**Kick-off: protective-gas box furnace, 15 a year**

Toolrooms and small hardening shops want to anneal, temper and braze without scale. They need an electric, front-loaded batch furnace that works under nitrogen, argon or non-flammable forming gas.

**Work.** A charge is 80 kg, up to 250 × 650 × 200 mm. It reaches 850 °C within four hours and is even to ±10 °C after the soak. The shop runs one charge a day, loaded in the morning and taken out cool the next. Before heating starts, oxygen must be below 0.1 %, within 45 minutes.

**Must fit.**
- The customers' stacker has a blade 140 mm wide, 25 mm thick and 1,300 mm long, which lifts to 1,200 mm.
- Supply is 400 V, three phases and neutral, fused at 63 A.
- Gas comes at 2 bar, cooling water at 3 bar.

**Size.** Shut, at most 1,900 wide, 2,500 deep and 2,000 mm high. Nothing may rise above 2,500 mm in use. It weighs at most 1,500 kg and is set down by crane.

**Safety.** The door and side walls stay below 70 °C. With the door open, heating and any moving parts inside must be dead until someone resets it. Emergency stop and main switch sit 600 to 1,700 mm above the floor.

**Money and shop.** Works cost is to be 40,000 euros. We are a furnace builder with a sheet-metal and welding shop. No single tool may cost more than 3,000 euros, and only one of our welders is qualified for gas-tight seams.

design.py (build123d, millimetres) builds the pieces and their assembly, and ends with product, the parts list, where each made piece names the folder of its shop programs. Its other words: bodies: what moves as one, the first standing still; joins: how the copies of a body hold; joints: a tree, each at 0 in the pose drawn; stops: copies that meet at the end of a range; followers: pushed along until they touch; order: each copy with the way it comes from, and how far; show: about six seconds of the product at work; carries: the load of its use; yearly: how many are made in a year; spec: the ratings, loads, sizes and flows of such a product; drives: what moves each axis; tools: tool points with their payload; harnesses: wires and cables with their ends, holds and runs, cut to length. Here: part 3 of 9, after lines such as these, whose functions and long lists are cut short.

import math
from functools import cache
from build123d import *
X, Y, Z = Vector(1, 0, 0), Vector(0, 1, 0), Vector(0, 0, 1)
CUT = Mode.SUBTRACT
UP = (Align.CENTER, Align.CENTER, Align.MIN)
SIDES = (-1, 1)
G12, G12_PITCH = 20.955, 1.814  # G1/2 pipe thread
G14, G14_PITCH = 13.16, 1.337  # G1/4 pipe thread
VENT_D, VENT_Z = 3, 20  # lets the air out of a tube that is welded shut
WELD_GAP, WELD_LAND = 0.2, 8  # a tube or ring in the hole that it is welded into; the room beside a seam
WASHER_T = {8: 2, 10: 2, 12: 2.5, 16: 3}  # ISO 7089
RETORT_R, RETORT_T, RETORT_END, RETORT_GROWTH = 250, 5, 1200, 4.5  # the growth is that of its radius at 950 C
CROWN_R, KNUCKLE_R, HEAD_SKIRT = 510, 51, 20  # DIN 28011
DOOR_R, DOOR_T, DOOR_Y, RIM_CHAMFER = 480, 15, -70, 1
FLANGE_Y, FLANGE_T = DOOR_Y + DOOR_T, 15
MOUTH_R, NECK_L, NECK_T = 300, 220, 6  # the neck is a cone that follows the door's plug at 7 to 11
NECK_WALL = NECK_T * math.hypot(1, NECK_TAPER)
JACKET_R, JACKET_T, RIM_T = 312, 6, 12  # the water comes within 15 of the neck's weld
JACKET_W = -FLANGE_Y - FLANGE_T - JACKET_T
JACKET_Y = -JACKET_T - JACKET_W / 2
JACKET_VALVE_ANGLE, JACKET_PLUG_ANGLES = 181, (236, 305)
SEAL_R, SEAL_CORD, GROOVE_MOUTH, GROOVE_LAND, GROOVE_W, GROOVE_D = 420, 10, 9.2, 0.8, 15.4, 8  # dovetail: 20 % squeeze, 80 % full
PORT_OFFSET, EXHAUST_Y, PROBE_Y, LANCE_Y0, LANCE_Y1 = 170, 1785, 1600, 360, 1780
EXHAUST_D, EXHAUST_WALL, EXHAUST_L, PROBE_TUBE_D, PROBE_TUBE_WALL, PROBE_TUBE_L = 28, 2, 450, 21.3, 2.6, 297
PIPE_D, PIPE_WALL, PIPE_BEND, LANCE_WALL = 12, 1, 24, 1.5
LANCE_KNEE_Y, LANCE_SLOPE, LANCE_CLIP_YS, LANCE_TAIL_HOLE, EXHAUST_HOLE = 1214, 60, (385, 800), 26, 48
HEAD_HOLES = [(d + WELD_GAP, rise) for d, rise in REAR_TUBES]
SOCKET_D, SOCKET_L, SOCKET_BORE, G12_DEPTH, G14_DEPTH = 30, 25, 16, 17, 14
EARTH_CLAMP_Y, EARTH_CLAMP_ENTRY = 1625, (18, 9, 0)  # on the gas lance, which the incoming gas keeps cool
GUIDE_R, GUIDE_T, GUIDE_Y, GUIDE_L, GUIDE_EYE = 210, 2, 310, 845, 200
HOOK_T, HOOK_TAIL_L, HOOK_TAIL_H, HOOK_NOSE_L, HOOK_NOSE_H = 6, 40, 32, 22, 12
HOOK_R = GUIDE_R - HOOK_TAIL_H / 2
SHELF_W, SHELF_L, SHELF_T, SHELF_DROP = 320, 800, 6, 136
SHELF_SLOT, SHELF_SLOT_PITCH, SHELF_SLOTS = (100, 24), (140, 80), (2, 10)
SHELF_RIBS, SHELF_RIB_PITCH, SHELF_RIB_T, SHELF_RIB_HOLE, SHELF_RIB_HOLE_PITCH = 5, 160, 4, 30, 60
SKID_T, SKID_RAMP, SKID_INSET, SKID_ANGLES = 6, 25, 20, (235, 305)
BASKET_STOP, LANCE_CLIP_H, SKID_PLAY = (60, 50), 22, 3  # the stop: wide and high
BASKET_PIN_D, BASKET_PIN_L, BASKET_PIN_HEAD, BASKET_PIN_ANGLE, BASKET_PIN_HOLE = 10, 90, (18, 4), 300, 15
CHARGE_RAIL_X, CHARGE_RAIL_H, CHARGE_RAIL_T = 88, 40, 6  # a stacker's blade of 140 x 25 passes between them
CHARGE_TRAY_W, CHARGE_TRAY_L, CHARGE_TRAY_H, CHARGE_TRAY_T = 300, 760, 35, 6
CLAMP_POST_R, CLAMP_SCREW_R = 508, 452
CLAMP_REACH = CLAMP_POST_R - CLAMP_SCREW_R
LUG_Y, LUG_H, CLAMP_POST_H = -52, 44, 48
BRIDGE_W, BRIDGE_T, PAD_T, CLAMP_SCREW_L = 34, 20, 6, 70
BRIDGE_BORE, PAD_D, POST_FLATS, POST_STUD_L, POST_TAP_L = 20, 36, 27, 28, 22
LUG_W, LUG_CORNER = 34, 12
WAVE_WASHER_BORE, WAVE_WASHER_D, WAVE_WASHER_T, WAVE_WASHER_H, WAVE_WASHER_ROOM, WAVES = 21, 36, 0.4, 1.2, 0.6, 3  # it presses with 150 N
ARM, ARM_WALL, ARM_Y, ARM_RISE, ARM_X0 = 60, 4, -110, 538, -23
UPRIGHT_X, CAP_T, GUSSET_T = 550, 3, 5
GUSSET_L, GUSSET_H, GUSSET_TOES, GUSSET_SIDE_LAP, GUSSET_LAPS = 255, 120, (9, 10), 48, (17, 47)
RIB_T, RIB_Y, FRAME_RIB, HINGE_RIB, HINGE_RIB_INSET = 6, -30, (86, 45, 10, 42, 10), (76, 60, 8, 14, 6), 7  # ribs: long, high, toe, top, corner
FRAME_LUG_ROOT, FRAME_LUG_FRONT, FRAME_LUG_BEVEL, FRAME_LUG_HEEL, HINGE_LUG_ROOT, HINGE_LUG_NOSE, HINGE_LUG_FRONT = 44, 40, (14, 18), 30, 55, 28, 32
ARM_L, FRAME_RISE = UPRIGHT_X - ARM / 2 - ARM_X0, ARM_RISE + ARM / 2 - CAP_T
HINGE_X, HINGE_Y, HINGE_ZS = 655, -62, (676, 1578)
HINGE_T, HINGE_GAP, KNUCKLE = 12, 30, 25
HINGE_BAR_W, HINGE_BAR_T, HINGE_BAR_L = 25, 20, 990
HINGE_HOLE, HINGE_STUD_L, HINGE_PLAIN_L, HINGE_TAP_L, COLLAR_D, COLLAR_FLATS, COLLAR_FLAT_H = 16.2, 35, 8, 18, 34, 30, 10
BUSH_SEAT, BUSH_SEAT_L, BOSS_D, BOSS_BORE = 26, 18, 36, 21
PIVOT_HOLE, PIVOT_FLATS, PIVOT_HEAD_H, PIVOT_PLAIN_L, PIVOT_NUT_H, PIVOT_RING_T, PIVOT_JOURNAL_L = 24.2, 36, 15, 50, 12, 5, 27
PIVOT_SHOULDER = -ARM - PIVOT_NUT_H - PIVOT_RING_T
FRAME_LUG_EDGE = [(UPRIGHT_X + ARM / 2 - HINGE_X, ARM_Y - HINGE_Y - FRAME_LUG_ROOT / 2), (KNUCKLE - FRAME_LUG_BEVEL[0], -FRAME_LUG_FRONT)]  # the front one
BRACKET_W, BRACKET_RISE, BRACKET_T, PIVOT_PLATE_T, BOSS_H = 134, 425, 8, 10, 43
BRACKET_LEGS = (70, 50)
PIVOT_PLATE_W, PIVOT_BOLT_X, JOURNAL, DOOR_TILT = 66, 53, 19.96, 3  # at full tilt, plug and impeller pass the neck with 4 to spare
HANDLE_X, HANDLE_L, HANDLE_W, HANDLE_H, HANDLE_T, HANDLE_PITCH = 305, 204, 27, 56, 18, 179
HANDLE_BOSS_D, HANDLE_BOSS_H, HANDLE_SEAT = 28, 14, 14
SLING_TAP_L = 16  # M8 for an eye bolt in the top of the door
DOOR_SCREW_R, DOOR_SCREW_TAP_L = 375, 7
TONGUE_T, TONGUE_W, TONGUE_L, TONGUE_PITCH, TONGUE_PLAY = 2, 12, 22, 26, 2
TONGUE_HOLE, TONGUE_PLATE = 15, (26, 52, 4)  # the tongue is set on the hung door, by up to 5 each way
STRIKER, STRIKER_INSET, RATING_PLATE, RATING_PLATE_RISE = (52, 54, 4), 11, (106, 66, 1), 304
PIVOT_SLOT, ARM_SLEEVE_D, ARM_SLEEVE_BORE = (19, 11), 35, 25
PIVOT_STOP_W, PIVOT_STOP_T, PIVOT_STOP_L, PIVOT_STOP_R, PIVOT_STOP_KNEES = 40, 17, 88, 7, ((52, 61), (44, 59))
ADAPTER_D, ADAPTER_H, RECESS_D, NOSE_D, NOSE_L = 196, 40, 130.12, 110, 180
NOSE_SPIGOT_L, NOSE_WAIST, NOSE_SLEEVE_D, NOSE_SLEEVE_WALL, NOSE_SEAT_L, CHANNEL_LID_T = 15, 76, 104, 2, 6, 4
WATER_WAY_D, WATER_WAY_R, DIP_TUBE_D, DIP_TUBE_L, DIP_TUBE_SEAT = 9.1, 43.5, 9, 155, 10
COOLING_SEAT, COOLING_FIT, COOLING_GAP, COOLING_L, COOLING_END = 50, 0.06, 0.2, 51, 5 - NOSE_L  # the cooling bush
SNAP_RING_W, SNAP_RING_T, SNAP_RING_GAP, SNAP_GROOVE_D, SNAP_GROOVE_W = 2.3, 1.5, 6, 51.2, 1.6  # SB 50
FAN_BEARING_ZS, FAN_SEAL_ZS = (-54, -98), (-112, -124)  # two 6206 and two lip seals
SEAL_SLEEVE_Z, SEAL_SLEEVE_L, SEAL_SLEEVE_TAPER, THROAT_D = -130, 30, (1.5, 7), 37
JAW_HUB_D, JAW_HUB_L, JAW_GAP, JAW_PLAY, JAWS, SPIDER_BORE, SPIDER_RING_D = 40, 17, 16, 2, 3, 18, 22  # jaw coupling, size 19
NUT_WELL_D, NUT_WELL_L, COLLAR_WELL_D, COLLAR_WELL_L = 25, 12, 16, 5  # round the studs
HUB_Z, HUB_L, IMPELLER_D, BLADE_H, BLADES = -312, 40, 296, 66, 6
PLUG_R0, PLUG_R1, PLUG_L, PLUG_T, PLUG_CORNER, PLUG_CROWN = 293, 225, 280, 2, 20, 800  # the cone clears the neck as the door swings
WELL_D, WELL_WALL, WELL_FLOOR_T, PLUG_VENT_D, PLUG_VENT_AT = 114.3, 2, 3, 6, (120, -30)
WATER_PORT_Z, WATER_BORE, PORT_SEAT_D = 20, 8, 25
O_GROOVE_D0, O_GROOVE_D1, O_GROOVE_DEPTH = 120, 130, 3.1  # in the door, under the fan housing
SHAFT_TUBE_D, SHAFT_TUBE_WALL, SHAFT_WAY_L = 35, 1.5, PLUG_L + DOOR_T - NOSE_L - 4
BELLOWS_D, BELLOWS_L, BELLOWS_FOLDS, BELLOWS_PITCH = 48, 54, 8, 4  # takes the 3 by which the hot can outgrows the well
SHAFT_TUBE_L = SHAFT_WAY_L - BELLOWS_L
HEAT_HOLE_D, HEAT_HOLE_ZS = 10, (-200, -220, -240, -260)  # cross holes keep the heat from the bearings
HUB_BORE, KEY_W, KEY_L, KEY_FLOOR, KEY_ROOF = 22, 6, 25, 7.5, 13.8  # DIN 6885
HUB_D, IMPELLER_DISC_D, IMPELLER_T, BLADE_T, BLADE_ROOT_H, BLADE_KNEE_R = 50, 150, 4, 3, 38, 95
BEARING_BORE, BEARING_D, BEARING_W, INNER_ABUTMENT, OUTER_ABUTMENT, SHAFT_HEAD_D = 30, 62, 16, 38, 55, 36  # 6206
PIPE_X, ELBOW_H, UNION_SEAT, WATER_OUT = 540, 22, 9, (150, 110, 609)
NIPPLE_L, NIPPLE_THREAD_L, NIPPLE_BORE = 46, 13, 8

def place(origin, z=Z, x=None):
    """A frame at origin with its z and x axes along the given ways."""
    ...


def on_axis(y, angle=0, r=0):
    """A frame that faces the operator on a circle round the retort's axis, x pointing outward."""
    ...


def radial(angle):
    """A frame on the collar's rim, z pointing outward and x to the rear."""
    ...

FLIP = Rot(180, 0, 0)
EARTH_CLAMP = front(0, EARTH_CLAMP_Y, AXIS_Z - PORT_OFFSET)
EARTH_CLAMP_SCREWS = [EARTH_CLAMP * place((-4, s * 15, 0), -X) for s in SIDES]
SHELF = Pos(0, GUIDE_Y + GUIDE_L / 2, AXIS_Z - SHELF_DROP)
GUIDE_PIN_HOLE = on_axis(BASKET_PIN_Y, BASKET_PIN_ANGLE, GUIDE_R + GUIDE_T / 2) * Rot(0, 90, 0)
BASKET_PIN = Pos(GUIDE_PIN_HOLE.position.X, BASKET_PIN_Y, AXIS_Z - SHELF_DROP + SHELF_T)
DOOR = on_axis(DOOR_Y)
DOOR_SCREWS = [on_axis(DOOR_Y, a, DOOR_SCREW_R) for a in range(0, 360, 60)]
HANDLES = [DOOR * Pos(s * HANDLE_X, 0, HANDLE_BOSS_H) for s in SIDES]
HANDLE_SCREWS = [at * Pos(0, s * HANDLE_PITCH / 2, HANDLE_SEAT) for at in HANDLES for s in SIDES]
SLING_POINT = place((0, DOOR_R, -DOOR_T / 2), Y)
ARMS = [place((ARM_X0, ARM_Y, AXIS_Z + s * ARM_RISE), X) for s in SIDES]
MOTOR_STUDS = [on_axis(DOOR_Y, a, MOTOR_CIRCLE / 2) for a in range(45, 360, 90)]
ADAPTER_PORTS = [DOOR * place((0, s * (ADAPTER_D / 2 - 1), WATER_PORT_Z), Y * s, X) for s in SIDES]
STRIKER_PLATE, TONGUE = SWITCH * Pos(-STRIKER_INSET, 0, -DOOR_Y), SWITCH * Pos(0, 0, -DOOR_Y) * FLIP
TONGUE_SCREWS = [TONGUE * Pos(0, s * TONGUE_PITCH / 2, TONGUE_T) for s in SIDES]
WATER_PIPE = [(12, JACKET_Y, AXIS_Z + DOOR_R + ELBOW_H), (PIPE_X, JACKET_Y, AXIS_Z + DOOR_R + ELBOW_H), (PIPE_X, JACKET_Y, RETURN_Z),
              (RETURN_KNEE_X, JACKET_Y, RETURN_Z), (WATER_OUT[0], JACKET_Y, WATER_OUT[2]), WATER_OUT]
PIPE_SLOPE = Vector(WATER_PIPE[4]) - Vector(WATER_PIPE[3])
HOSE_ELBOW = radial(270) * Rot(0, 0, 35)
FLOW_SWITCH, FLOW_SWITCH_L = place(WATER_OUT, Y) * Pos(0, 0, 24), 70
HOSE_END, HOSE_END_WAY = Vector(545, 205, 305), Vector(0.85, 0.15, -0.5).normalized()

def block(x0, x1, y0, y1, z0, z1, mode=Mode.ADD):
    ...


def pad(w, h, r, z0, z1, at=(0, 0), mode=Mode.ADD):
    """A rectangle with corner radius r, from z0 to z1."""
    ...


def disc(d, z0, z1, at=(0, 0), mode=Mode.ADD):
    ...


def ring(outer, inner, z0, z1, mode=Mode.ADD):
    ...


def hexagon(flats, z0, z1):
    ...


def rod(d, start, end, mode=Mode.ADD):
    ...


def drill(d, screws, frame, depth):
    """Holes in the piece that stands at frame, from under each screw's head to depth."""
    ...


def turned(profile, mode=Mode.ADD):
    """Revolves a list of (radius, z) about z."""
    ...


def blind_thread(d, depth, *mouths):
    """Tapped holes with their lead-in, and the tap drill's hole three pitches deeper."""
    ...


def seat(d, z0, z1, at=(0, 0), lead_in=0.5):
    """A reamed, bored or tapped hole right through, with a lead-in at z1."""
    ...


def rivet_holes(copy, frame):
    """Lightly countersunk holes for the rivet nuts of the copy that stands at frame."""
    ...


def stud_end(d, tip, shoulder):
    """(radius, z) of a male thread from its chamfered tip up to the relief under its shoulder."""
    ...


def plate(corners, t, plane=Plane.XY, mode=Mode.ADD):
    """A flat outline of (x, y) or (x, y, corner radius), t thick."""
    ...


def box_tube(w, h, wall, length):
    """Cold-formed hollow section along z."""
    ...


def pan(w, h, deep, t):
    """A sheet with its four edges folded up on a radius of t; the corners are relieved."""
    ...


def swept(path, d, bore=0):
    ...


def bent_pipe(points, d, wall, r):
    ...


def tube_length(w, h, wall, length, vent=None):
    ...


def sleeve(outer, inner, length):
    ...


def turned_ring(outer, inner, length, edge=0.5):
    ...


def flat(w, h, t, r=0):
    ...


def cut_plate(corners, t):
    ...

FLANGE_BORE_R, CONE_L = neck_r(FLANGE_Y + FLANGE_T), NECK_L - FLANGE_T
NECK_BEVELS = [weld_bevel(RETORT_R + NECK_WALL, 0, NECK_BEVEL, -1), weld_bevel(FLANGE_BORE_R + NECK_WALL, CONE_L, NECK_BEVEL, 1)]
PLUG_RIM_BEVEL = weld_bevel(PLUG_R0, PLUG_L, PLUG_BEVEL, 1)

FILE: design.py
def make_retort_neck():
    """Butt welded to the shell, and welded to the back of the flange from both sides"""
    with BuildPart() as neck:
        turned([(RETORT_R, 0), (RETORT_R + NECK_WALL, 0), (FLANGE_BORE_R + NECK_WALL, CONE_L), (FLANGE_BORE_R, CONE_L)])
        for bevel in NECK_BEVELS:
            turned(bevel, mode=CUT)
    return neck.part


def make_retort_head():
    """Torispherical end"""
    reach = RETORT_R - KNUCKLE_R
    angle = math.degrees(math.acos(reach / (CROWN_R - KNUCKLE_R)))
    centre = (0, HEAD_SKIRT - reach * math.tan(math.radians(angle)))
    with BuildPart() as head:
        with BuildSketch(Plane.XZ):
            for t, mode in ((RETORT_T, Mode.ADD), (0, CUT)):
                with BuildLine():
                    CenterArc((reach, HEAD_SKIRT), KNUCKLE_R + t, 0, angle)
                    crown = CenterArc(centre, CROWN_R + t, angle, 90 - angle)
                    Polyline(crown @ 1, (0, 0), (RETORT_R + t, 0), (RETORT_R + t, HEAD_SKIRT))
                make_face(mode=mode)
        revolve(axis=Axis.Z)
        for d, rise in HEAD_HOLES:
            disc(d, 0, 150, (0, rise), CUT)
    return head.part


def make_exhaust_tube():
    return sleeve(EXHAUST_D, EXHAUST_D - 2 * EXHAUST_WALL, EXHAUST_L)


def make_probe_tube():
    return sleeve(PROBE_TUBE_D, PROBE_TUBE_D - 2 * PROBE_TUBE_WALL, PROBE_TUBE_L)


LANCE_DROP = RETORT_R - PIPE_D / 2 - PORT_OFFSET
LANCE = [(0, 0, 0), (0, 0, LANCE_Y1 - LANCE_KNEE_Y - LANCE_DROP / math.tan(math.radians(LANCE_SLOPE))),
         (LANCE_DROP, 0, LANCE_Y1 - LANCE_KNEE_Y), (LANCE_DROP, 0, LANCE_Y1 - LANCE_Y0)]


def make_gas_lance():
    """Lies on the retort's floor, so that the gas arrives hot at the fan, far from the exhaust."""
    with BuildPart() as lance:
        bent_pipe(LANCE, PIPE_D, LANCE_WALL, PIPE_BEND)
    return lance.part


def earth_clamp_half(ear, hole):
    disc(PIPE_D + 5, -9, 9)
    block(0, ear, -21, 21, -9, 9)
    block(-PIPE_D, 1, -21, 21, -9, 9, CUT)
    disc(PIPE_D, -9, 9, mode=CUT)
    drill(hole, EARTH_CLAMP_SCREWS, EARTH_CLAMP, 20)


def make_earth_clamp():
    with BuildPart() as clamp:
        earth_clamp_half(8, 5)
        block(7, 26, -9, 9, -9, 9)  # screw terminal
        rod(9, (26, 0, 0), (30, 0, 0))
        rod(6, EARTH_CLAMP_ENTRY, Vector(EARTH_CLAMP_ENTRY) - Y * 12, CUT)
    return clamp.part


def make_earth_clamp_cap():
    with BuildPart() as cap:
        earth_clamp_half(4, 5.5)
    return cap.part


GROOVE_WALL = [(GROOVE_MOUTH / 2, FLANGE_T + 1), (GROOVE_MOUTH / 2, FLANGE_T - GROOVE_LAND),
               (GROOVE_W / 2, FLANGE_T - GROOVE_D + GROOVE_LAND), (GROOVE_W / 2, FLANGE_T - GROOVE_D)]
SEAL_GROOVE = [(SEAL_R + s * half, z) for s in SIDES for half, z in GROOVE_WALL[::-s]]  # keeps the seal when the door opens


def make_retort_flange():
    with BuildPart() as flange:
        turned([(FLANGE_BORE_R, 0), (DOOR_R, 0), (DOOR_R, FLANGE_T), (MOUTH_R, FLANGE_T)])
        chamfer(flange.edges().group_by(Axis.Z)[-1].sort_by(SortBy.RADIUS)[-1], RIM_CHAMFER)
        turned(SEAL_GROOVE, CUT)
    return flange.part


def make_jacket_rim():
    with BuildPart() as rim:
        ring(2 * DOOR_R, 2 * (DOOR_R - RIM_T), 0, JACKET_W)
        drill(G12, [radial(a) for a in (90, 270, JACKET_VALVE_ANGLE, *JACKET_PLUG_ANGLES)], on_axis(-JACKET_T), 20)  # G1/2 ports
    return rim.part


def make_jacket_wall():
    return sleeve(2 * (JACKET_R + JACKET_T), 2 * JACKET_R, JACKET_W)


def make_jacket_back():
    return sleeve(2 * DOOR_R, 2 * JACKET_R, JACKET_T)


def make_door_seal():
    with BuildPart() as seal:
        Torus(SEAL_R, SEAL_CORD / 2)
    return seal.part


def lance_notch():
    """Lets a plate stand on the retort's floor astride the gas lance, which can slide as it grows."""
    with BuildSketch() as notch:
        with Locations((0, -RETORT_R)):
            SlotOverall(2 * PIPE_D + 1, PIPE_D + 1, rotation=90)
    extrude(notch.sketch, amount=-RETORT_T, mode=CUT)


def make_basket_stop():
    with BuildPart() as stop:
        with BuildSketch():
            Circle(RETORT_R)
            with Locations((0, -RETORT_R)):
                RectangleRounded(BASKET_STOP[0], 2 * BASKET_STOP[1], 5, mode=Mode.INTERSECT)
        extrude(amount=-RETORT_T)
        lance_notch()
    return stop.part


@cache
def make_lance_clip():
    """Reaches from skid to skid, so that the basket can't roll."""
    half = math.radians(270 - SKID_ANGLES[0]) - (SKID_T / 2 + SKID_PLAY) / RETORT_R
    with BuildPart() as clip:
        with BuildSketch() as outline:
            Polygon((0, 0), *[(s * 2 * RETORT_R * math.tan(half), -2 * RETORT_R) for s in SIDES], align=None)
            Circle(RETORT_R, mode=Mode.INTERSECT)
            Circle(RETORT_R - LANCE_CLIP_H, mode=CUT)
            fillet(outline.vertices().group_by(Axis.Y)[-1], 5)
        extrude(amount=-RETORT_T)
        lance_notch()
    return clip.part


def make_guide_shell():
    with BuildPart() as shell:
        ring(2 * (GUIDE_R + GUIDE_T), 2 * GUIDE_R, 0, GUIDE_L)
        drill(BASKET_PIN_HOLE, [GUIDE_PIN_HOLE * Pos(0, 0, GUIDE_T)], on_axis(GUIDE_Y + GUIDE_L), 2 * GUIDE_T)
    return shell.part


def make_basket_pin():
    """Drops through shelf and shell behind the front lance clip, and keeps the basket in. The charge tray covers its head,
    so that it is drawn only from an empty basket"""
    with BuildPart() as lock:
        disc(BASKET_PIN_D, -BASKET_PIN_L, 0)
        disc(BASKET_PIN_HEAD[0], 0, BASKET_PIN_HEAD[1])
        ends = lock.edges().group_by(Axis.Z)
        chamfer(ends[0] + ends[-1], 1)
    return lock.part


@cache
def make_charge_rail():
    return flat(CHARGE_TRAY_L, CHARGE_RAIL_H, CHARGE_RAIL_T, 3)


def make_charge_tray():
    """Is filled outside, carried in on a stacker's blade and set down on the rails, so that nothing slides under load"""
    with BuildPart() as tray:
        pan(CHARGE_TRAY_W, CHARGE_TRAY_L, CHARGE_TRAY_H, CHARGE_TRAY_T)
    return tray.part


def make_guide_front():
    """Leads the gas to the fan's eye. It hangs on two hooks, and is lifted off by its eye to let the charge tray in"""
    with BuildPart() as baffle:
        ring(2 * (GUIDE_R + GUIDE_T), GUIDE_EYE, 0, GUIDE_T)
        for s in SIDES:
            pad(HOOK_T + 2, HOOK_NOSE_H + 2 * GUIDE_T, 1, 0, GUIDE_T, (0, s * HOOK_R), CUT)
    return baffle.part


@cache
def make_guide_hook():
    """Its nose rises at 45 degrees, so that the guide front's weight draws it against the shell"""
    tail, nose = HOOK_TAIL_H / 2, HOOK_NOSE_H / 2
    return cut_plate([(-HOOK_TAIL_L, -tail), (0, -tail), (0, -nose), (HOOK_NOSE_L, HOOK_NOSE_L - nose, 3), (HOOK_NOSE_L, HOOK_NOSE_L + nose, 3),
                      (0, nose), (0, tail), (-HOOK_TAIL_L, tail)], HOOK_T)


@cache
def make_shelf_rib():
    """Takes the charge from the shelf straight to both skids: with 100 kg, shelf and ribs bear under 3 N/mm2"""
    with BuildPart() as web:
        with BuildSketch():
            Circle(GUIDE_R)
            with Locations((0, -SHELF_DROP - GUIDE_R)):
                Rectangle(SHELF_W - 20, 2 * GUIDE_R, mode=Mode.INTERSECT)
            with Locations((0, -SHELF_DROP - SHELF_RIB_HOLE)):
                with GridLocations(SHELF_RIB_HOLE_PITCH, 1, 3, 1):
                    Circle(SHELF_RIB_HOLE / 2, mode=CUT)
        extrude(amount=SHELF_RIB_T)
    return web.part


@cache
def make_guide_skid():
    height = RETORT_R - GUIDE_R - GUIDE_T
    return cut_plate([(0, 0), (SHELF_L, 0), (SHELF_L - SKID_RAMP, height, 10), (SKID_RAMP, height, 10)], SKID_T)


def make_load_shelf():
    with BuildPart() as shelf:
        with BuildSketch():
            RectangleRounded(SHELF_W, SHELF_L, 6)
            with GridLocations(*SHELF_SLOT_PITCH, *SHELF_SLOTS):
                SlotOverall(*SHELF_SLOT, mode=CUT)
        extrude(amount=SHELF_T)
        drill(BASKET_PIN_D + 1, [BASKET_PIN], SHELF, SHELF_T)
    return shelf.part


# Door

def make_door_disc():
    with BuildPart() as door:
        ring(2 * DOOR_R, NOSE_D + 0.2, -DOOR_T, 0)
        chamfer(door.edges().filter_by(GeomType.CIRCLE), RIM_CHAMFER)
        ring(O_GROOVE_D1, O_GROOVE_D0, -O_GROOVE_DEPTH, 0, CUT)
        blind_thread(8, SLING_TAP_L, SLING_POINT)
        blind_thread(5, DOOR_SCREW_TAP_L, *[DOOR.inverse() * at for at in DOOR_SCREWS])
        disc(PLUG_VENT_D, -DOOR_T, 0, PLUG_VENT_AT, CUT)  # the plug's fibre breathes to the room
    return door.part


PLUG_TAPER = (PLUG_R0 - PLUG_R1) / PLUG_L
PLUG_LEAN = math.atan(PLUG_TAPER)
PLUG_DISH = math.asin(((PLUG_R1 + PLUG_CROWN * PLUG_TAPER) * math.cos(PLUG_LEAN) - PLUG_CORNER) / (PLUG_CROWN - PLUG_CORNER)) - PLUG_LEAN
PLUG_KNUCKLE = ((PLUG_CROWN - PLUG_CORNER) * math.sin(PLUG_DISH), PLUG_CROWN - (PLUG_CROWN - PLUG_CORNER) * math.cos(PLUG_DISH))
FILLING_BORE, FILLING_STEP, FILLING_RECESS, WELL_Z = SHAFT_TUBE_D + 1, BELLOWS_D + 4, WELL_D + 2, SHAFT_WAY_L - WELL_FLOOR_T


def plug_section(inset, mode=Mode.ADD):
    """The plug's cone, from its tip at z = 0 to the door, less inset all round. The tip is dished to bear 1 bar from inside."""
    dish, lean = math.degrees(PLUG_DISH), math.degrees(PLUG_LEAN)
    with BuildSketch(Plane.XZ) as section:
        with BuildLine():
            crown = CenterArc((0, PLUG_CROWN), PLUG_CROWN - inset, -90, dish)
            corner = CenterArc(PLUG_KNUCKLE, PLUG_CORNER - inset, dish - 90, 90 - lean - dish)
            Polyline(corner @ 1, (PLUG_R0 - inset / math.cos(PLUG_LEAN), PLUG_L), (0, PLUG_L), crown @ 0)
        make_face()
    revolve(section.sketch, axis=Axis.Z, mode=mode)


def make_plug_can():
    with BuildPart() as can:
        plug_section(0)
        plug_section(PLUG_T, CUT)
        Hole((SHAFT_TUBE_D + WELD_GAP) / 2)
        turned(PLUG_RIM_BEVEL, mode=CUT)
    return can.part

def make_plug_filling():
    with BuildPart() as filling:
        plug_section(PLUG_T)
        disc(FILLING_BORE, 0, PLUG_L, mode=CUT)
        disc(FILLING_STEP, SHAFT_TUBE_L, PLUG_L, mode=CUT)
        disc(FILLING_RECESS, WELL_Z, PLUG_L, mode=CUT)
    return filling.part


def make_shaft_tube():
    """With the can, the bellows, the well and its floor, it shuts the fibre off from the retort's gas"""
    return sleeve(SHAFT_TUBE_D, SHAFT_TUBE_D - 2 * SHAFT_TUBE_WALL, SHAFT_TUBE_L)


def make_plug_bellows():
    """Stands at the cool end of the shaft tube; its folds are drawn full"""
    bore, first = SHAFT_TUBE_D - 2 * SHAFT_TUBE_WALL, (BELLOWS_L - (BELLOWS_FOLDS - 0.5) * BELLOWS_PITCH) / 2
    with BuildPart() as bellows:
        ring(SHAFT_TUBE_D, bore, 0, BELLOWS_L)
        for k in range(BELLOWS_FOLDS):
            ring(BELLOWS_D, bore, first + k * BELLOWS_PITCH, first + (k + 0.5) * BELLOWS_PITCH)
    return bellows.part


def make_plug_well():
    return sleeve(WELL_D, WELL_D - 2 * WELL_WALL, PLUG_L - SHAFT_WAY_L)


def make_well_floor():
    return sleeve(WELL_D, SHAFT_TUBE_D + WELD_GAP, WELL_FLOOR_T)


@cache
def make_handle_post():
    with BuildPart() as boss:
        disc(HANDLE_BOSS_D, -HANDLE_BOSS_H, 0)
        seat(8, -HANDLE_BOSS_H, 0)  # M8
    return boss.part


@cache
def make_door_handle():
    with BuildPart() as handle:
        with BuildSketch(Plane.YZ) as bow:
            RectangleRounded(HANDLE_L, 2 * HANDLE_H, 14)
            RectangleRounded(2 * HANDLE_PITCH - HANDLE_L, 2 * (HANDLE_H - HANDLE_T), 16, mode=CUT)
        extrude(bow.sketch, amount=HANDLE_W / 2, both=True)
        flanks = handle.edges().group_by(Axis.X)
        fillet(flanks[0] + flanks[-1], 4)
        split(bisect_by=Plane.XY)
        drill(8.5, HANDLE_SCREWS[:2], HANDLES[0], HANDLE_SEAT)
        drill(14, [at * FLIP for at in HANDLE_SCREWS[:2]], HANDLES[0], HANDLE_H)
    return handle.part


@cache
def make_clamp_pad():
    with BuildPart() as boss:
        disc(PAD_D, 0, PAD_T)
        chamfer(boss.edges().group_by(Axis.Z)[-1], 1.5)
    return boss.part


def make_switch_striker():
    with BuildPart() as striker:
        add(flat(*STRIKER, 3))
        drill(TONGUE_HOLE, TONGUE_SCREWS, STRIKER_PLATE, 8)
    return striker.part


def make_tongue_plate():
    """The tongue's screws draw it on to the striker"""
    with BuildPart() as nut:
        add(flat(*TONGUE_PLATE, 3))
        with GridLocations(1, TONGUE_PITCH, 1, 2):
            Hole(2.5)  # M5
    return nut.part


def make_rating_plate():
    return flat(*RATING_PLATE, 5)


@cache
def make_door_bracket():
    back = DOOR_Y - ARM_Y
    with BuildPart() as bracket:
        block(-BRACKET_W / 2, BRACKET_W / 2, back - BRACKET_LEGS[0], back, -BRACKET_T, 0)
        block(-BRACKET_W / 2, BRACKET_W / 2, back - BRACKET_T, back, -BRACKET_LEGS[1], 0)
        with GridLocations(2 * PIVOT_BOLT_X, 1, 2, 1):
            Hole(5.5)
    return bracket.part


@cache
def make_pivot_plate():
    with BuildPart() as base:
        with BuildSketch():
            RectangleRounded(BRACKET_W, PIVOT_PLATE_W, 4)
            with GridLocations(2 * PIVOT_BOLT_X, 1, 2, 1):
                SlotOverall(*PIVOT_SLOT, rotation=90, mode=CUT)  # sets the door against the seal
        extrude(amount=PIVOT_PLATE_T)
    return base.part


@cache
def make_pivot_boss():
    with BuildPart() as boss:
        ring(BOSS_D, BOSS_BORE, 0, BOSS_H)
        chamfer(boss.edges().group_by(Axis.Z)[-1].sort_by(SortBy.RADIUS)[-1], 0.5)
        seat(BUSH_SEAT, BOSS_H - BUSH_SEAT_L, BOSS_H)  # H7 for the bush, bored after welding
    return boss.part


def make_pivot_stop():
    """Cranked round the door's rim, it hangs behind the lower arm and limits the door's tilt"""
    tilt = math.radians(DOOR_TILT)
    root, face = BOSS_D / 2, (ARM + PIVOT_STOP_W * math.sin(tilt)) / 2 / math.cos(tilt)
    near, far = ([(root + t, 0), (root + t, first, PIVOT_STOP_R), (face + t, second, PIVOT_STOP_R), (face + t, PIVOT_STOP_L, 1)]
                 for t, (first, second) in zip((0, PIVOT_STOP_T), PIVOT_STOP_KNEES))
    return cut_plate(far + near[::-1], PIVOT_STOP_W)


@cache
def make_pivot_pin():
    shoulder, tip, washer_r = PIVOT_SHOULDER, PIVOT_SHOULDER - PIVOT_JOURNAL_L, THRUST_BALL_BEARING_BORE / 2 + 0.01
    with BuildPart() as pin:  # M24; 20 m6 for the shaft washer, 20 f7 in the bush
        hex_head(PIVOT_FLATS, PIVOT_HEAD_H)
        turned([(0, tip), (JOURNAL / 2 - 1.5, tip), (JOURNAL / 2, tip + 1.5), (JOURNAL / 2, shoulder - 5), (washer_r, shoulder - 4),
                (washer_r, shoulder), (12, shoulder + 2), (12, 0), (0, 0)])
    return pin.part


@cache
def make_pivot_ring():
    """Carries the thrust bearing on the pivot nut; it is faced to set the door's height"""
    return turned_ring(THRUST_BALL_BEARING_OD, PIVOT_HOLE, PIVOT_RING_T)


# Door clamps

@cache
def make_clamp_lug():
    root, half = DOOR_R - CLAMP_POST_R, LUG_W / 2
    with BuildPart() as lug:
        plate([(root, -half), (half, -half, LUG_CORNER), (half, half, LUG_CORNER), (root, half)], LUG_H, Plane.XY.offset(-LUG_H))
        seat(16, -LUG_H, 0)  # M16
    return lug.part


CLAMP_TOP = CLAMP_POST_H + BRIDGE_T + WAVE_WASHER_ROOM


@cache
def make_clamp_post():
    with BuildPart() as post:  # M16 below, M12 in the top
        hex_head(POST_FLATS, CLAMP_POST_H)
        turned([(0, -POST_STUD_L), *stud_end(16, -POST_STUD_L, 0), (0, 0)])
        disc(BRIDGE_BORE - 0.1, CLAMP_POST_H, CLAMP_TOP)
        chamfer(post.edges().group_by(Axis.Z)[-1], 0.5)
        blind_thread(12, POST_TAP_L, (0, 0, CLAMP_TOP))
    return post.part


@cache
def make_clamp_bridge():
    with BuildPart() as bridge:
        with BuildSketch():
            with Locations((-CLAMP_REACH / 2, 0)):
                SlotCenterToCenter(CLAMP_REACH, BRIDGE_W)
        extrude(amount=BRIDGE_T)  # faced to +-0.1 and left bare round the bore: it sets the wave washer's room
        seat(BRIDGE_BORE, BRIDGE_T, 0)
        seat(12, 0, BRIDGE_T, (-CLAMP_REACH, 0))  # M12
    return bridge.part


@cache
def make_wave_washer():
    """At its free height."""
    rise, angles = (WAVE_WASHER_H - WAVE_WASHER_T) / 2, [math.radians(a) for a in range(0, 360, 15)]
    with BuildLine():
        rims = [Spline(*[(d / 2 * math.cos(a), d / 2 * math.sin(a), rise * math.cos(WAVES * a) - WAVE_WASHER_T / 2) for a in angles], periodic=True)
                for d in (WAVE_WASHER_BORE, WAVE_WASHER_D)]
    with BuildPart() as spring:
        add(Solid.extrude(Face.make_surface_from_curves(*[rim.edge() for rim in rims]), Z * WAVE_WASHER_T))
    return spring.part


@cache
def make_cross_knob():
    with BuildPart() as knob:
        with BuildSketch(Plane.XY.offset(CLAMP_SCREW_L + 24)) as star:
            Circle(31.5)
            with PolarLocations(51, 4, 45):
                Circle(34.5, mode=CUT)
            fillet(star.vertices(), 1.5)
        extrude(amount=16)
        turned([(0, 0), (5, 0), (6, 1), (6, CLAMP_SCREW_L), (10, CLAMP_SCREW_L), (13, CLAMP_SCREW_L + 24), (0, CLAMP_SCREW_L + 24)])
    return knob.part


# Swing frame and hinges

def make_swing_upright():
    return tube_length(ARM, ARM, ARM_WALL, 2 * FRAME_RISE, vent=X)


@cache
def make_upper_arm():
    with BuildPart() as arm:
        box_tube(ARM, ARM, ARM_WALL, ARM_L)
        rod(PIVOT_HOLE, (0, -ARM, -ARM_X0), (0, ARM, -ARM_X0), CUT)
        rod(VENT_D, (0, 0, ARM_L / 3), (ARM, 0, ARM_L / 3), CUT)
    return arm.part


def make_lower_arm():
    with BuildPart() as arm:
        add(make_upper_arm())
        rivet_holes("Lower arm-1", ARMS[0])
    return arm.part


@cache
def make_arm_sleeve():
    """Stands inside the arm, so that the pivot nut can't crush it"""
    return turned_ring(ARM_SLEEVE_D, ARM_SLEEVE_BORE, ARM - 2 * ARM_WALL - 0.1)


@cache
def make_tube_cap():
    return flat(ARM - 4, ARM - 4, CAP_T, 6)


def gusset(lap):
    """Stiffens a corner of the swing frame; the origin is the frame's inside corner."""
    corners = [(-GUSSET_L, lap), (-GUSSET_L, GUSSET_TOES[0]), (GUSSET_TOES[1], -GUSSET_H), (GUSSET_SIDE_LAP, -GUSSET_H), (GUSSET_SIDE_LAP, lap)]
    return cut_plate([(*corner, 3) for corner in corners], GUSSET_T)


def make_upper_gusset():
    return gusset(GUSSET_LAPS[1])


def make_lower_gusset():
    return gusset(GUSSET_LAPS[0])


@cache
def make_frame_lug():
    root, nose = FRAME_LUG_EDGE
    with BuildPart() as lug:
        plate([root, (*nose, 6), (KNUCKLE, FRAME_LUG_BEVEL[1] - FRAME_LUG_FRONT, 6),
               (KNUCKLE, KNUCKLE, KNUCKLE), (-FRAME_LUG_HEEL, KNUCKLE, 20), (root[0], root[1] + FRAME_LUG_ROOT)], HINGE_T)
        seat(BUSH_SEAT, HINGE_T, 0)  # H7 for the bush
    return lug.part


def rib(length, height, toe, top, corner):
    return cut_plate([(0, 0), (length, 0), (length, toe, 4), (top, height, corner), (0, height)], RIB_T)


@cache
def make_frame_rib():
    return rib(*FRAME_RIB)


@cache
def make_hinge_lug():
    with BuildPart() as lug:
        plate([(-HINGE_LUG_ROOT, -HINGE_Y), (-HINGE_LUG_NOSE, -HINGE_LUG_FRONT, 20), (KNUCKLE, -HINGE_LUG_FRONT, 16), (KNUCKLE, -HINGE_Y)],
              HINGE_T, Plane.XY.offset(-HINGE_T))
        seat(HINGE_HOLE, -HINGE_T, 0)
    return lug.part


def make_hinge_rib():
    return rib(*HINGE_RIB)


def make_hinge_bar():
    """Stiffens the edge of the front plate behind both hinges"""
    return flat(HINGE_BAR_W, HINGE_BAR_L, HINGE_BAR_T)


HINGE_COLLAR = HINGE_GAP - 13  # leaves room for the thrust bearing and the bush's flange
HINGE_TOP = HINGE_GAP + HINGE_T + 0.5


@cache
def make_hinge_pin():
    with BuildPart() as pin:  # M16 below, 20 f7 in the bush, M8 in the top
        turned([(0, -HINGE_STUD_L), *stud_end(16, -HINGE_STUD_L, 0)[:2], (8, 0), (COLLAR_D / 2, 0), (COLLAR_D / 2, HINGE_COLLAR),
                (JOURNAL / 2, HINGE_COLLAR), (JOURNAL / 2, HINGE_TOP - 1), (JOURNAL / 2 - 1, HINGE_TOP), (0, HINGE_TOP)])
        with GridLocations(1, COLLAR_FLATS + 10, 1, 2):
            Box(COLLAR_D, 10, COLLAR_FLAT_H, align=UP, mode=CUT)  # spanner flats
        blind_thread(8, HINGE_TAP_L, (0, 0, HINGE_TOP))
    return pin.part


# Circulation fan

RECESS_Z, NOSE_SEAT_D, NOSE_SHOULDER = ADAPTER_H - 4, NOSE_SLEEVE_D - 2 * NOSE_SLEEVE_WALL - WELD_GAP, -NOSE_SPIGOT_L - NOSE_SEAT_L
WATER_WAY_END = WATER_PORT_Z + 5
WATER_WAY_TIP = WATER_WAY_END + 0.3 * WATER_WAY_D
HOUSING_SHOULDER_D, THROAT_TOP, COOLING_Z = OUTER_ABUTMENT - 1, FAN_BEARING_ZS[1] - 3, COOLING_END + COOLING_L
BORE_GROOVE_W, SHAFT_GROOVE_W, BEARING_SEAT = 2.15, 1.6, BEARING_BORE + 0.012
BEARING_TOP, SPACER_Z = (z + BEARING_W for z in FAN_BEARING_ZS)


def make_fan_housing():
    """Water comes by the lower drilling and the dip tube to the hot end of the jacket, and leaves by the upper drilling."""
    nose, waist, ledge, rim, recess = NOSE_D / 2, NOSE_WAIST / 2, NOSE_SEAT_D / 2, ADAPTER_D / 2, RECESS_D / 2
    bore, shoulder, seal, throat, bush = BEARING_D / 2, HOUSING_SHOULDER_D / 2, SHAFT_SEAL_OD / 2, THROAT_D / 2, COOLING_SEAT / 2
    outside = [(waist, -NOSE_L), (waist, NOSE_SHOULDER), (ledge - 1, NOSE_SHOULDER), (ledge, NOSE_SHOULDER + 1), (ledge, -NOSE_SPIGOT_L),
               (nose - 1, -NOSE_SPIGOT_L), (nose, 1 - NOSE_SPIGOT_L), (nose, 0), (rim - 1, 0), (rim, 1), (rim, ADAPTER_H - 1), (rim - 1, ADAPTER_H)]
    motor_seat = [(recess + 0.5, ADAPTER_H), (recess, ADAPTER_H - 0.5), (recess, RECESS_Z)]  # IEC 80 B5 input, 130 E8
    bearing_seat = [(bore + 1, RECESS_Z), (bore, RECESS_Z - 2), (bore, FAN_BEARING_ZS[1]), (shoulder, FAN_BEARING_ZS[1])]  # 62 H7
    floor = FAN_SEAL_ZS[0] + SHAFT_SEAL_W
    seal_seat = [(shoulder, THROAT_TOP), (throat, THROAT_TOP), (throat, floor), (seal, floor), (seal, COOLING_Z + 1.5), (seal + 0.5, COOLING_Z)]  # 47 H8
    bush_seat = [(bush, COOLING_Z), (bush, 1 - NOSE_L), (bush + 0.5, -NOSE_L)]  # 50 H7
    with BuildPart() as housing:
        turned(outside + motor_seat + bearing_seat + seal_seat + bush_seat)
        ring(INTERNAL_CIRCLIP_GROOVE, HOUSING_SHOULDER_D, BEARING_TOP, BEARING_TOP + BORE_GROOVE_W, CUT)  # DIN 472
        ring(SNAP_GROOVE_D, SHAFT_SEAL_OD, COOLING_END - SNAP_GROOVE_W, COOLING_END, CUT)
        for s in SIDES:
            disc(WATER_WAY_D, NOSE_SHOULDER, WATER_WAY_END, (0, s * WATER_WAY_R), CUT)
            with Locations((0, s * WATER_WAY_R, WATER_WAY_END)):
                Cone(WATER_WAY_D / 2, 0, WATER_WAY_TIP - WATER_WAY_END, align=UP, mode=CUT)
        drill(11, [at * FLIP for at in MOTOR_STUDS], DOOR, ADAPTER_H)
        drill(COLLAR_WELL_D, [at * FLIP for at in MOTOR_STUDS], DOOR, COLLAR_WELL_L)  # room for the studs' weld collars
        with Locations(*[DOOR.inverse() * at * Pos(0, 0, COLLAR_WELL_L) for at in MOTOR_STUDS]):
            Cone(COLLAR_WELL_D / 2, 0, 0.3 * COLLAR_WELL_D, align=UP, mode=CUT)
        drill(NUT_WELL_D, [at * Pos(0, 0, ADAPTER_H) for at in MOTOR_STUDS], DOOR, NUT_WELL_L)  # its own nuts hold it while the motor is off
        drill(PORT_SEAT_D, [at * FLIP for at in ADAPTER_PORTS], DOOR, 2)
        blind_thread(G14, G14_DEPTH, *[DOOR.inverse() * at for at in ADAPTER_PORTS])  # G1/4 ports
        drill(WATER_BORE, ADAPTER_PORTS, DOOR, rim - 1 - WATER_WAY_R)
    return housing.part


def make_cooling_bush():
    """Lies close round the shaft, and passes its heat to the water before it reaches the seals, which it backs"""
    bore, outside, throat, step = BEARING_BORE / 2 + COOLING_GAP, (COOLING_SEAT + COOLING_FIT) / 2, THROAT_D / 2, SEAL_SLEEVE_Z - 1 - COOLING_END
    with BuildPart() as bush:
        turned([(bore, 0), (outside, 0), (outside, COOLING_L - 2), (outside - 0.4, COOLING_L), (throat, COOLING_L), (throat, step),
                (bore + 1, step), (bore, step - 1)])
    return bush.part


def seal_track():
    """(radius, z) of the seal sleeve's outside; the taper leads it under the lips."""
    drop, run = SEAL_SLEEVE_TAPER
    return [(SHAFT_SEAL_D / 2 - drop, 0), (SHAFT_SEAL_D / 2, run), (SHAFT_SEAL_D / 2, SEAL_SLEEVE_L)]


def make_seal_sleeve():
    """The hard track of both seals, pressed on the shaft with sealant"""
    with BuildPart() as track:
        turned([(BEARING_BORE / 2, 0), *seal_track(), (BEARING_BORE / 2, SEAL_SLEEVE_L)])
    return track.part


def make_seal_spacer():
    """Leaves a chamber between the two seals, which is packed with vacuum grease"""
    return turned_ring(SHAFT_SEAL_OD - 0.1, SHAFT_SEAL_OD - 5, FAN_SEAL_ZS[0] - FAN_SEAL_ZS[1] - SHAFT_SEAL_W)


def make_dip_tube():
    return sleeve(DIP_TUBE_D, DIP_TUBE_D - 2 * PIPE_WALL, DIP_TUBE_L)


def make_channel_lid():
    return sleeve(NOSE_SEAT_D, NOSE_WAIST + WELD_GAP, CHANNEL_LID_T)


def make_nose_sleeve():
    return sleeve(NOSE_SLEEVE_D, NOSE_SLEEVE_D - 2 * NOSE_SLEEVE_WALL, NOSE_L - NOSE_SPIGOT_L)


KEY_Z, HUB_SEAT_END, SHAFT_TIP, SHAFT_TOP = HUB_Z - 19, HUB_Z - HUB_L + 2, HUB_Z - HUB_L - 29, -JAW_GAP
IMPELLER_NUT_Z = HUB_Z - HUB_L - WASHER_T[16]
DRIVE_SHOULDER, DRIVE_KEY_Z, DRIVE_KEY_L, DRIVE_KEY_FLOOR = SHAFT_TOP - JAW_HUB_L, SHAFT_TOP - JAW_HUB_L / 2, 14, 6
KEYWAYS = [(place(X * KEY_FLOOR + Z * KEY_Z, X), KEY_L), (place(Y * DRIVE_KEY_FLOOR + Z * DRIVE_KEY_Z, Y), DRIVE_KEY_L)]  # impeller, coupling
HUB_SCREW = place((0, DRIVE_KEY_FLOOR + KEY_W, JAW_HUB_L / 2), Y)
HOT_SHAFT_D = 28
BUSH_LEAD_IN = [(HOT_SHAFT_D / 2, -NOSE_L - 4), (BEARING_BORE / 2, -NOSE_L)]
HEAT_HOLES = [(z, (X, Y)[k % 2]) for k, z in enumerate(HEAT_HOLE_ZS)]


def make_fan_shaft():
    hub, journal, head, drive, groove = HUB_BORE / 2 - 0.02, BEARING_SEAT / 2, SHAFT_HEAD_D / 2, IEC_MOTOR_D / 2 - 0.01, FAN_BEARING_ZS[1]
    with BuildPart() as shaft:  # M16 at the tip, hub seat 22 f7, seats of sleeve and bearings 30 m5, coupling seat 19 g6
        turned([(0, SHAFT_TIP), *stud_end(16, SHAFT_TIP, HUB_SEAT_END), (hub - 1, HUB_SEAT_END), (hub, HUB_SEAT_END + 1), (hub, HUB_Z),
                (HOT_SHAFT_D / 2, HUB_Z), *BUSH_LEAD_IN, (BEARING_BORE / 2, SEAL_SLEEVE_Z), (journal, SEAL_SLEEVE_Z), (journal, BEARING_TOP),
                (head, BEARING_TOP), (head, DRIVE_SHOULDER), (drive, DRIVE_SHOULDER), (drive, SHAFT_TOP - 1), (drive - 1, SHAFT_TOP), (0, SHAFT_TOP)])
        ring(SHAFT_HEAD_D, EXTERNAL_CIRCLIP_GROOVE, groove - SHAFT_GROOVE_W, groove, CUT)  # DIN 471
        for floor, length in KEYWAYS:  # DIN 6885
            with Locations(floor):
                add(parallel_key(length), mode=CUT)
        for z, way in HEAT_HOLES:
            rod(HEAT_HOLE_D, Z * z - way * HOT_SHAFT_D, Z * z + way * HOT_SHAFT_D, CUT)
    return shaft.part


def jaw_sectors(count, start, z0, z1):
    """Sectors of the coupling's ring; jaws and the spider's arms take turns round it."""
    side = JAW_HUB_D * math.tan(math.pi / (4 * JAWS))
    with BuildSketch(Plane.XY.offset(z0)) as sectors:
        with PolarLocations(0, count, start):
            Polygon((0, 0), (JAW_HUB_D, -side), (JAW_HUB_D, side), align=None)
        Circle(SPIDER_RING_D / 2, mode=CUT)
        Circle(JAW_HUB_D / 2, mode=Mode.INTERSECT)
    extrude(sectors.sketch, amount=z1 - z0)


@cache
def make_coupling_hub():
    with BuildPart() as hub:
        ring(JAW_HUB_D, IEC_MOTOR_D, 0, JAW_HUB_L)
        jaw_sectors(JAWS, 90, JAW_HUB_L, JAW_HUB_L + JAW_GAP - JAW_PLAY)
        block(-KEY_W / 2, KEY_W / 2, 0, DRIVE_KEY_FLOOR + KEY_W + 0.3, 0, JAW_HUB_L + JAW_GAP, CUT)  # DIN 6885
        drill(5, [HUB_SCREW * FLIP], Location(), JAW_HUB_D / 2)
    return hub.part


def make_coupling_spider():
    with BuildPart() as spider:
        ring(SPIDER_RING_D, SPIDER_BORE, JAW_PLAY, JAW_GAP - JAW_PLAY)
        jaw_sectors(2 * JAWS, 0, JAW_PLAY, JAW_GAP - JAW_PLAY)
        with PolarLocations((JAW_HUB_D + SPIDER_RING_D) / 4, 2 * JAWS):
            Cylinder(JAW_PLAY, JAW_GAP, align=UP)  # soft pips keep it midway between the hubs
    return spider.part


def make_bearing_spacer():
    return turned_ring(INNER_ABUTMENT, BEARING_BORE + 0.2, FAN_BEARING_ZS[0] - SPACER_Z)


def make_outer_spacer():
    return turned_ring(BEARING_D - 0.1, OUTER_ABUTMENT, FAN_BEARING_ZS[0] - SPACER_Z)


def make_impeller_hub():
    with BuildPart() as hub:
        ring(HUB_D, HUB_BORE, -HUB_L, 0)
        ends = hub.edges().filter_by(GeomType.CIRCLE).group_by(Axis.Z)
        chamfer(ends[0] + ends[-1], 0.8)
        block(0, KEY_ROOF, -KEY_W / 2, KEY_W / 2, -HUB_L, 0, CUT)  # DIN 6885
    return hub.part


def make_impeller_disc():
    return sleeve(IMPELLER_DISC_D, HUB_D + WELD_GAP, IMPELLER_T)


@cache
def make_impeller_blade():
    """Stands on the hub, astride the disc and alike on both its sides, so that its pull bends nothing: under 3 N/mm2 at 1400 rpm."""
    root, slot = HUB_D / 2, (IMPELLER_T + WELD_GAP) / 2
    half = [(IMPELLER_D / 2, BLADE_H / 2, 4), (BLADE_KNEE_R, BLADE_H / 2, 15), (root, BLADE_ROOT_H / 2), (root, slot), (IMPELLER_DISC_D / 2, slot)]
    return cut_plate(half + [(r, -z, *corner) for r, z, *corner in reversed(half)], BLADE_T)


STUB_L, STUB_THREAD_L, STUB_BORE = 52, 11, 7
STUB_D, STUB_FLAT, STUB_PORT_DEPTH = 36, 16, 10
STUB_PORT = place(X * -STUB_FLAT + Z * 20, -X)  # for the safety valve


def make_water_stub():
    with BuildPart() as stub:  # G1/4 male and G1/4 port
        turned([(STUB_BORE / 2, -STUB_THREAD_L), *stud_end(G14, -STUB_THREAD_L, 0), (12, 0), (12, 3), (STUB_D / 2, 3), (STUB_D / 2, 36), (12, 36),
                (12, STUB_L - 8), (10, STUB_L), (STUB_BORE / 2, STUB_L)])
        block(-STUB_D, -STUB_FLAT, -STUB_D, STUB_D, 8, 32, CUT)
        blind_thread(G14, G14_DEPTH, (0, 0, STUB_L))
        blind_thread(G14, STUB_PORT_DEPTH, STUB_PORT)
    return stub.part


def make_fan_safety_valve():
    """Lets off steam if water is shut in the fan's jacket; a hose leads from its tail to the drain."""
    with BuildPart() as valve:
        disc(G14, -9, 0)
        hexagon(17, 0, 8)
        disc(26, 8, 44)
        barb(10, 44, 4)
        disc(6, -9, 14, mode=CUT)
        disc(7, 26, 68, mode=CUT)
    return valve.part


def make_barrel_nipple():
    return sleeve(G14, NIPPLE_BORE, NIPPLE_L)


RISER_H = 43


def make_brass_elbow():
    with BuildPart() as elbow:
        hexagon(17, -20, 9)
        rod(16, (0, 0, 0), (26, 0, 0))
        disc(G14, -20, -8, mode=CUT)
        disc(8, -8, 4, mode=CUT)
        rod(7, (0, 0, 0), (12, 0, 0), CUT)
        rod(10, (12, 0, 0), (26, 0, 0), CUT)
    return elbow.part


FAN_PIPE, FAN_PIPE_D, FAN_PIPE_BEND = [(12, 0, 0), (150, 0, 0), (150, 0, -170)], 10, 35
FAN_SWITCH, FAN_SWITCH_L, FAN_SWITCH_ENTRY = ADAPTER_PORTS[1] * Pos(0, 0, RISER_H) * Pos(FAN_PIPE[-1]) * FLIP, 64, (-26, 0, 27)


def make_fan_water_pipe():
    with BuildPart() as pipe:
        bent_pipe(FAN_PIPE, FAN_PIPE_D, PIPE_WALL, FAN_PIPE_BEND)
    return pipe.part


def make_fan_flow_switch():
    """Lies in the outlet of the fan's jacket, behind the motor"""
    with BuildPart() as switch:
        hexagon(17, -12, FAN_SWITCH_L - 14)
        disc(FAN_PIPE_D, 0, FAN_SWITCH_L)
        block(-20, -7, -6, 6, 12, 42)  # reed contact
        rod(9, FAN_SWITCH_ENTRY, Vector(FAN_SWITCH_ENTRY) + X * 6)
        disc(FAN_PIPE_D, -12, 0, mode=CUT)
        Hole(3.5)
    return switch.part


def barb(d, z0, count):
    """A hose tail along z."""
    turned([(0, z0), *[p for k in range(count) for p in ((d / 2, z0 + 6 * k), (d / 2 - 0.8, z0 + 6 * k + 6))], (0, z0 + 6 * count)])


def make_pipe_tail():
    with BuildPart() as tail:
        hexagon(15, -12, 6)
        barb(10, 6, 3)
        disc(10, -12, 0, mode=CUT)
        disc(7, 0, 24, mode=CUT)
    return tail.part


@cache
def make_hose_tail():
    with BuildPart() as tail:
        disc(G14, -10, 0)
        hexagon(17, 0, 6)
        barb(10, 6, 5)
        disc(7, -10, 36, mode=CUT)
    return tail.part


# Collar water circuit

def elbow_body():
    disc(G12, -12, 0)
    hexagon(26, 0, 7)
    disc(23, 7, ELBOW_H + 11)


def make_outlet_elbow():
    with BuildPart() as elbow:
        elbow_body()
        rod(20, (0, 0, ELBOW_H), (34, 0, ELBOW_H))
        disc(12, -12, ELBOW_H + 6, mode=CUT)
        rod(10, (0, 0, ELBOW_H), (12, 0, ELBOW_H), CUT)
        rod(12, (12, 0, ELBOW_H), (34, 0, ELBOW_H), CUT)
    return elbow.part


def make_inlet_elbow():
    with BuildPart() as elbow:
        elbow_body()
        rod(16, (0, 0, ELBOW_H), (42, 0, ELBOW_H))
        disc(13, -12, ELBOW_H + 7, mode=CUT)
        rod(12, (0, 0, ELBOW_H), (42, 0, ELBOW_H), CUT)
    return elbow.part


@cache
def make_jacket_plug():
    with BuildPart() as plug:
        disc(G12, -11, 0)
        disc(26, 0, 4)
        hex_head(22, 18)
    return plug.part


COLLAR_DRAIN = [(0, 38, 34), (0, 24, 34)]


def make_collar_safety_valve():
    """Lets off steam if water is shut in the collar; the site's drain goes into its port, which points down."""
    with BuildPart() as valve:  # G1/2 male and G1/2 port
        disc(G12, -12, 0)
        hexagon(27, 0, 10)
        disc(38, 10, 64)
        rod(28, (0, 0, 34), COLLAR_DRAIN[0])
        disc(12, -12, 16, mode=CUT)
        rod(12, (0, 0, 34), COLLAR_DRAIN[1], CUT)
        rod(G12, *COLLAR_DRAIN, CUT)
    return valve.part


OUTLET_PIPE = [Vector(p) - Vector(WATER_PIPE[2]) for p in WATER_PIPE[:2]] + [Z * UNION_SEAT]
RETURN_PIPE = [-X * UNION_SEAT] + [Vector(WATER_PIPE[3]) - Vector(WATER_PIPE[2]) + PIPE_SLOPE * k for k in (0, 1 - UNION_SEAT / PIPE_SLOPE.length)]


def water_pipe(points):
    with BuildPart() as pipe:
        bent_pipe(points, PIPE_D, PIPE_WALL, PIPE_BEND)
    return pipe.part


def make_outlet_pipe():
    return water_pipe(OUTLET_PIPE)


def make_return_pipe():
    return water_pipe(RETURN_PIPE)


def make_outlet_stub():
    return sleeve(PIPE_D, PIPE_D - 2 * PIPE_WALL, WATER_OUT[1] - JACKET_Y - UNION_SEAT)


@cache
def make_pipe_union():
    legs = (Location(), place((0, 0, 0), X))
    with BuildPart(mode=Mode.PRIVATE) as nut:
        disc(16, 0, 12)
        hexagon(19, 12, 24)
    with BuildPart() as union:
        Box(17, 17, 17)
        fillet(union.edges().filter_by(Axis.Y).sort_by_distance((-9, 0, -9))[0], 8)
        with Locations(*legs):
            add(nut.part)
        for way in (Z, X):
            rod(PIPE_D - 2 * PIPE_WALL, way * -3, way * UNION_SEAT, CUT)
            rod(PIPE_D, way * UNION_SEAT, way * 24, CUT)
    return union.part


def make_water_outlet():
    with BuildPart() as adapter:  # G1/2 port
        hexagon(20, -14, 0)
        hexagon(28, 0, 24)
        turned([(0, -14), (6, -14), (6, 0), (5, 0), (5, 8), (G12 / 2, 8), (G12 / 2, 24), (0, 24)], CUT)
    return adapter.part


def make_flow_switch():
    with BuildPart() as switch:  # G1/2 male and G1/2 port
        disc(G12, -13, 0)
        hexagon(27, 0, FLOW_SWITCH_L)
        block(10, 32, -9, 9, 14, 50)  # reed contact
        rod(12, (32, 0, 32), (40, 0, 32))  # cable entry
        Hole(6)
        disc(G12, FLOW_SWITCH_L - 16, FLOW_SWITCH_L, mode=CUT)
    return switch.part


HOSE_START = HOSE_ELBOW * place((14, 0, ELBOW_H), X)


def make_water_hose():
    start, way = HOSE_START.position, HOSE_START.z_axis.direction
    bends = [Vector(p) - start for p in ((167, 105, 492), (285, 145, 455), (375, 172, 412))]
    end = HOSE_END - start
    with BuildPart() as hose:
        with BuildLine() as path:
            Line((0, 0, 0), way * 32)
            Spline(way * 32, *bends, end - HOSE_END_WAY * 32, tangents=(way, HOSE_END_WAY))
            Line(end - HOSE_END_WAY * 32, end)
        swept(path.wire(), 24, 16)
    return hose.part
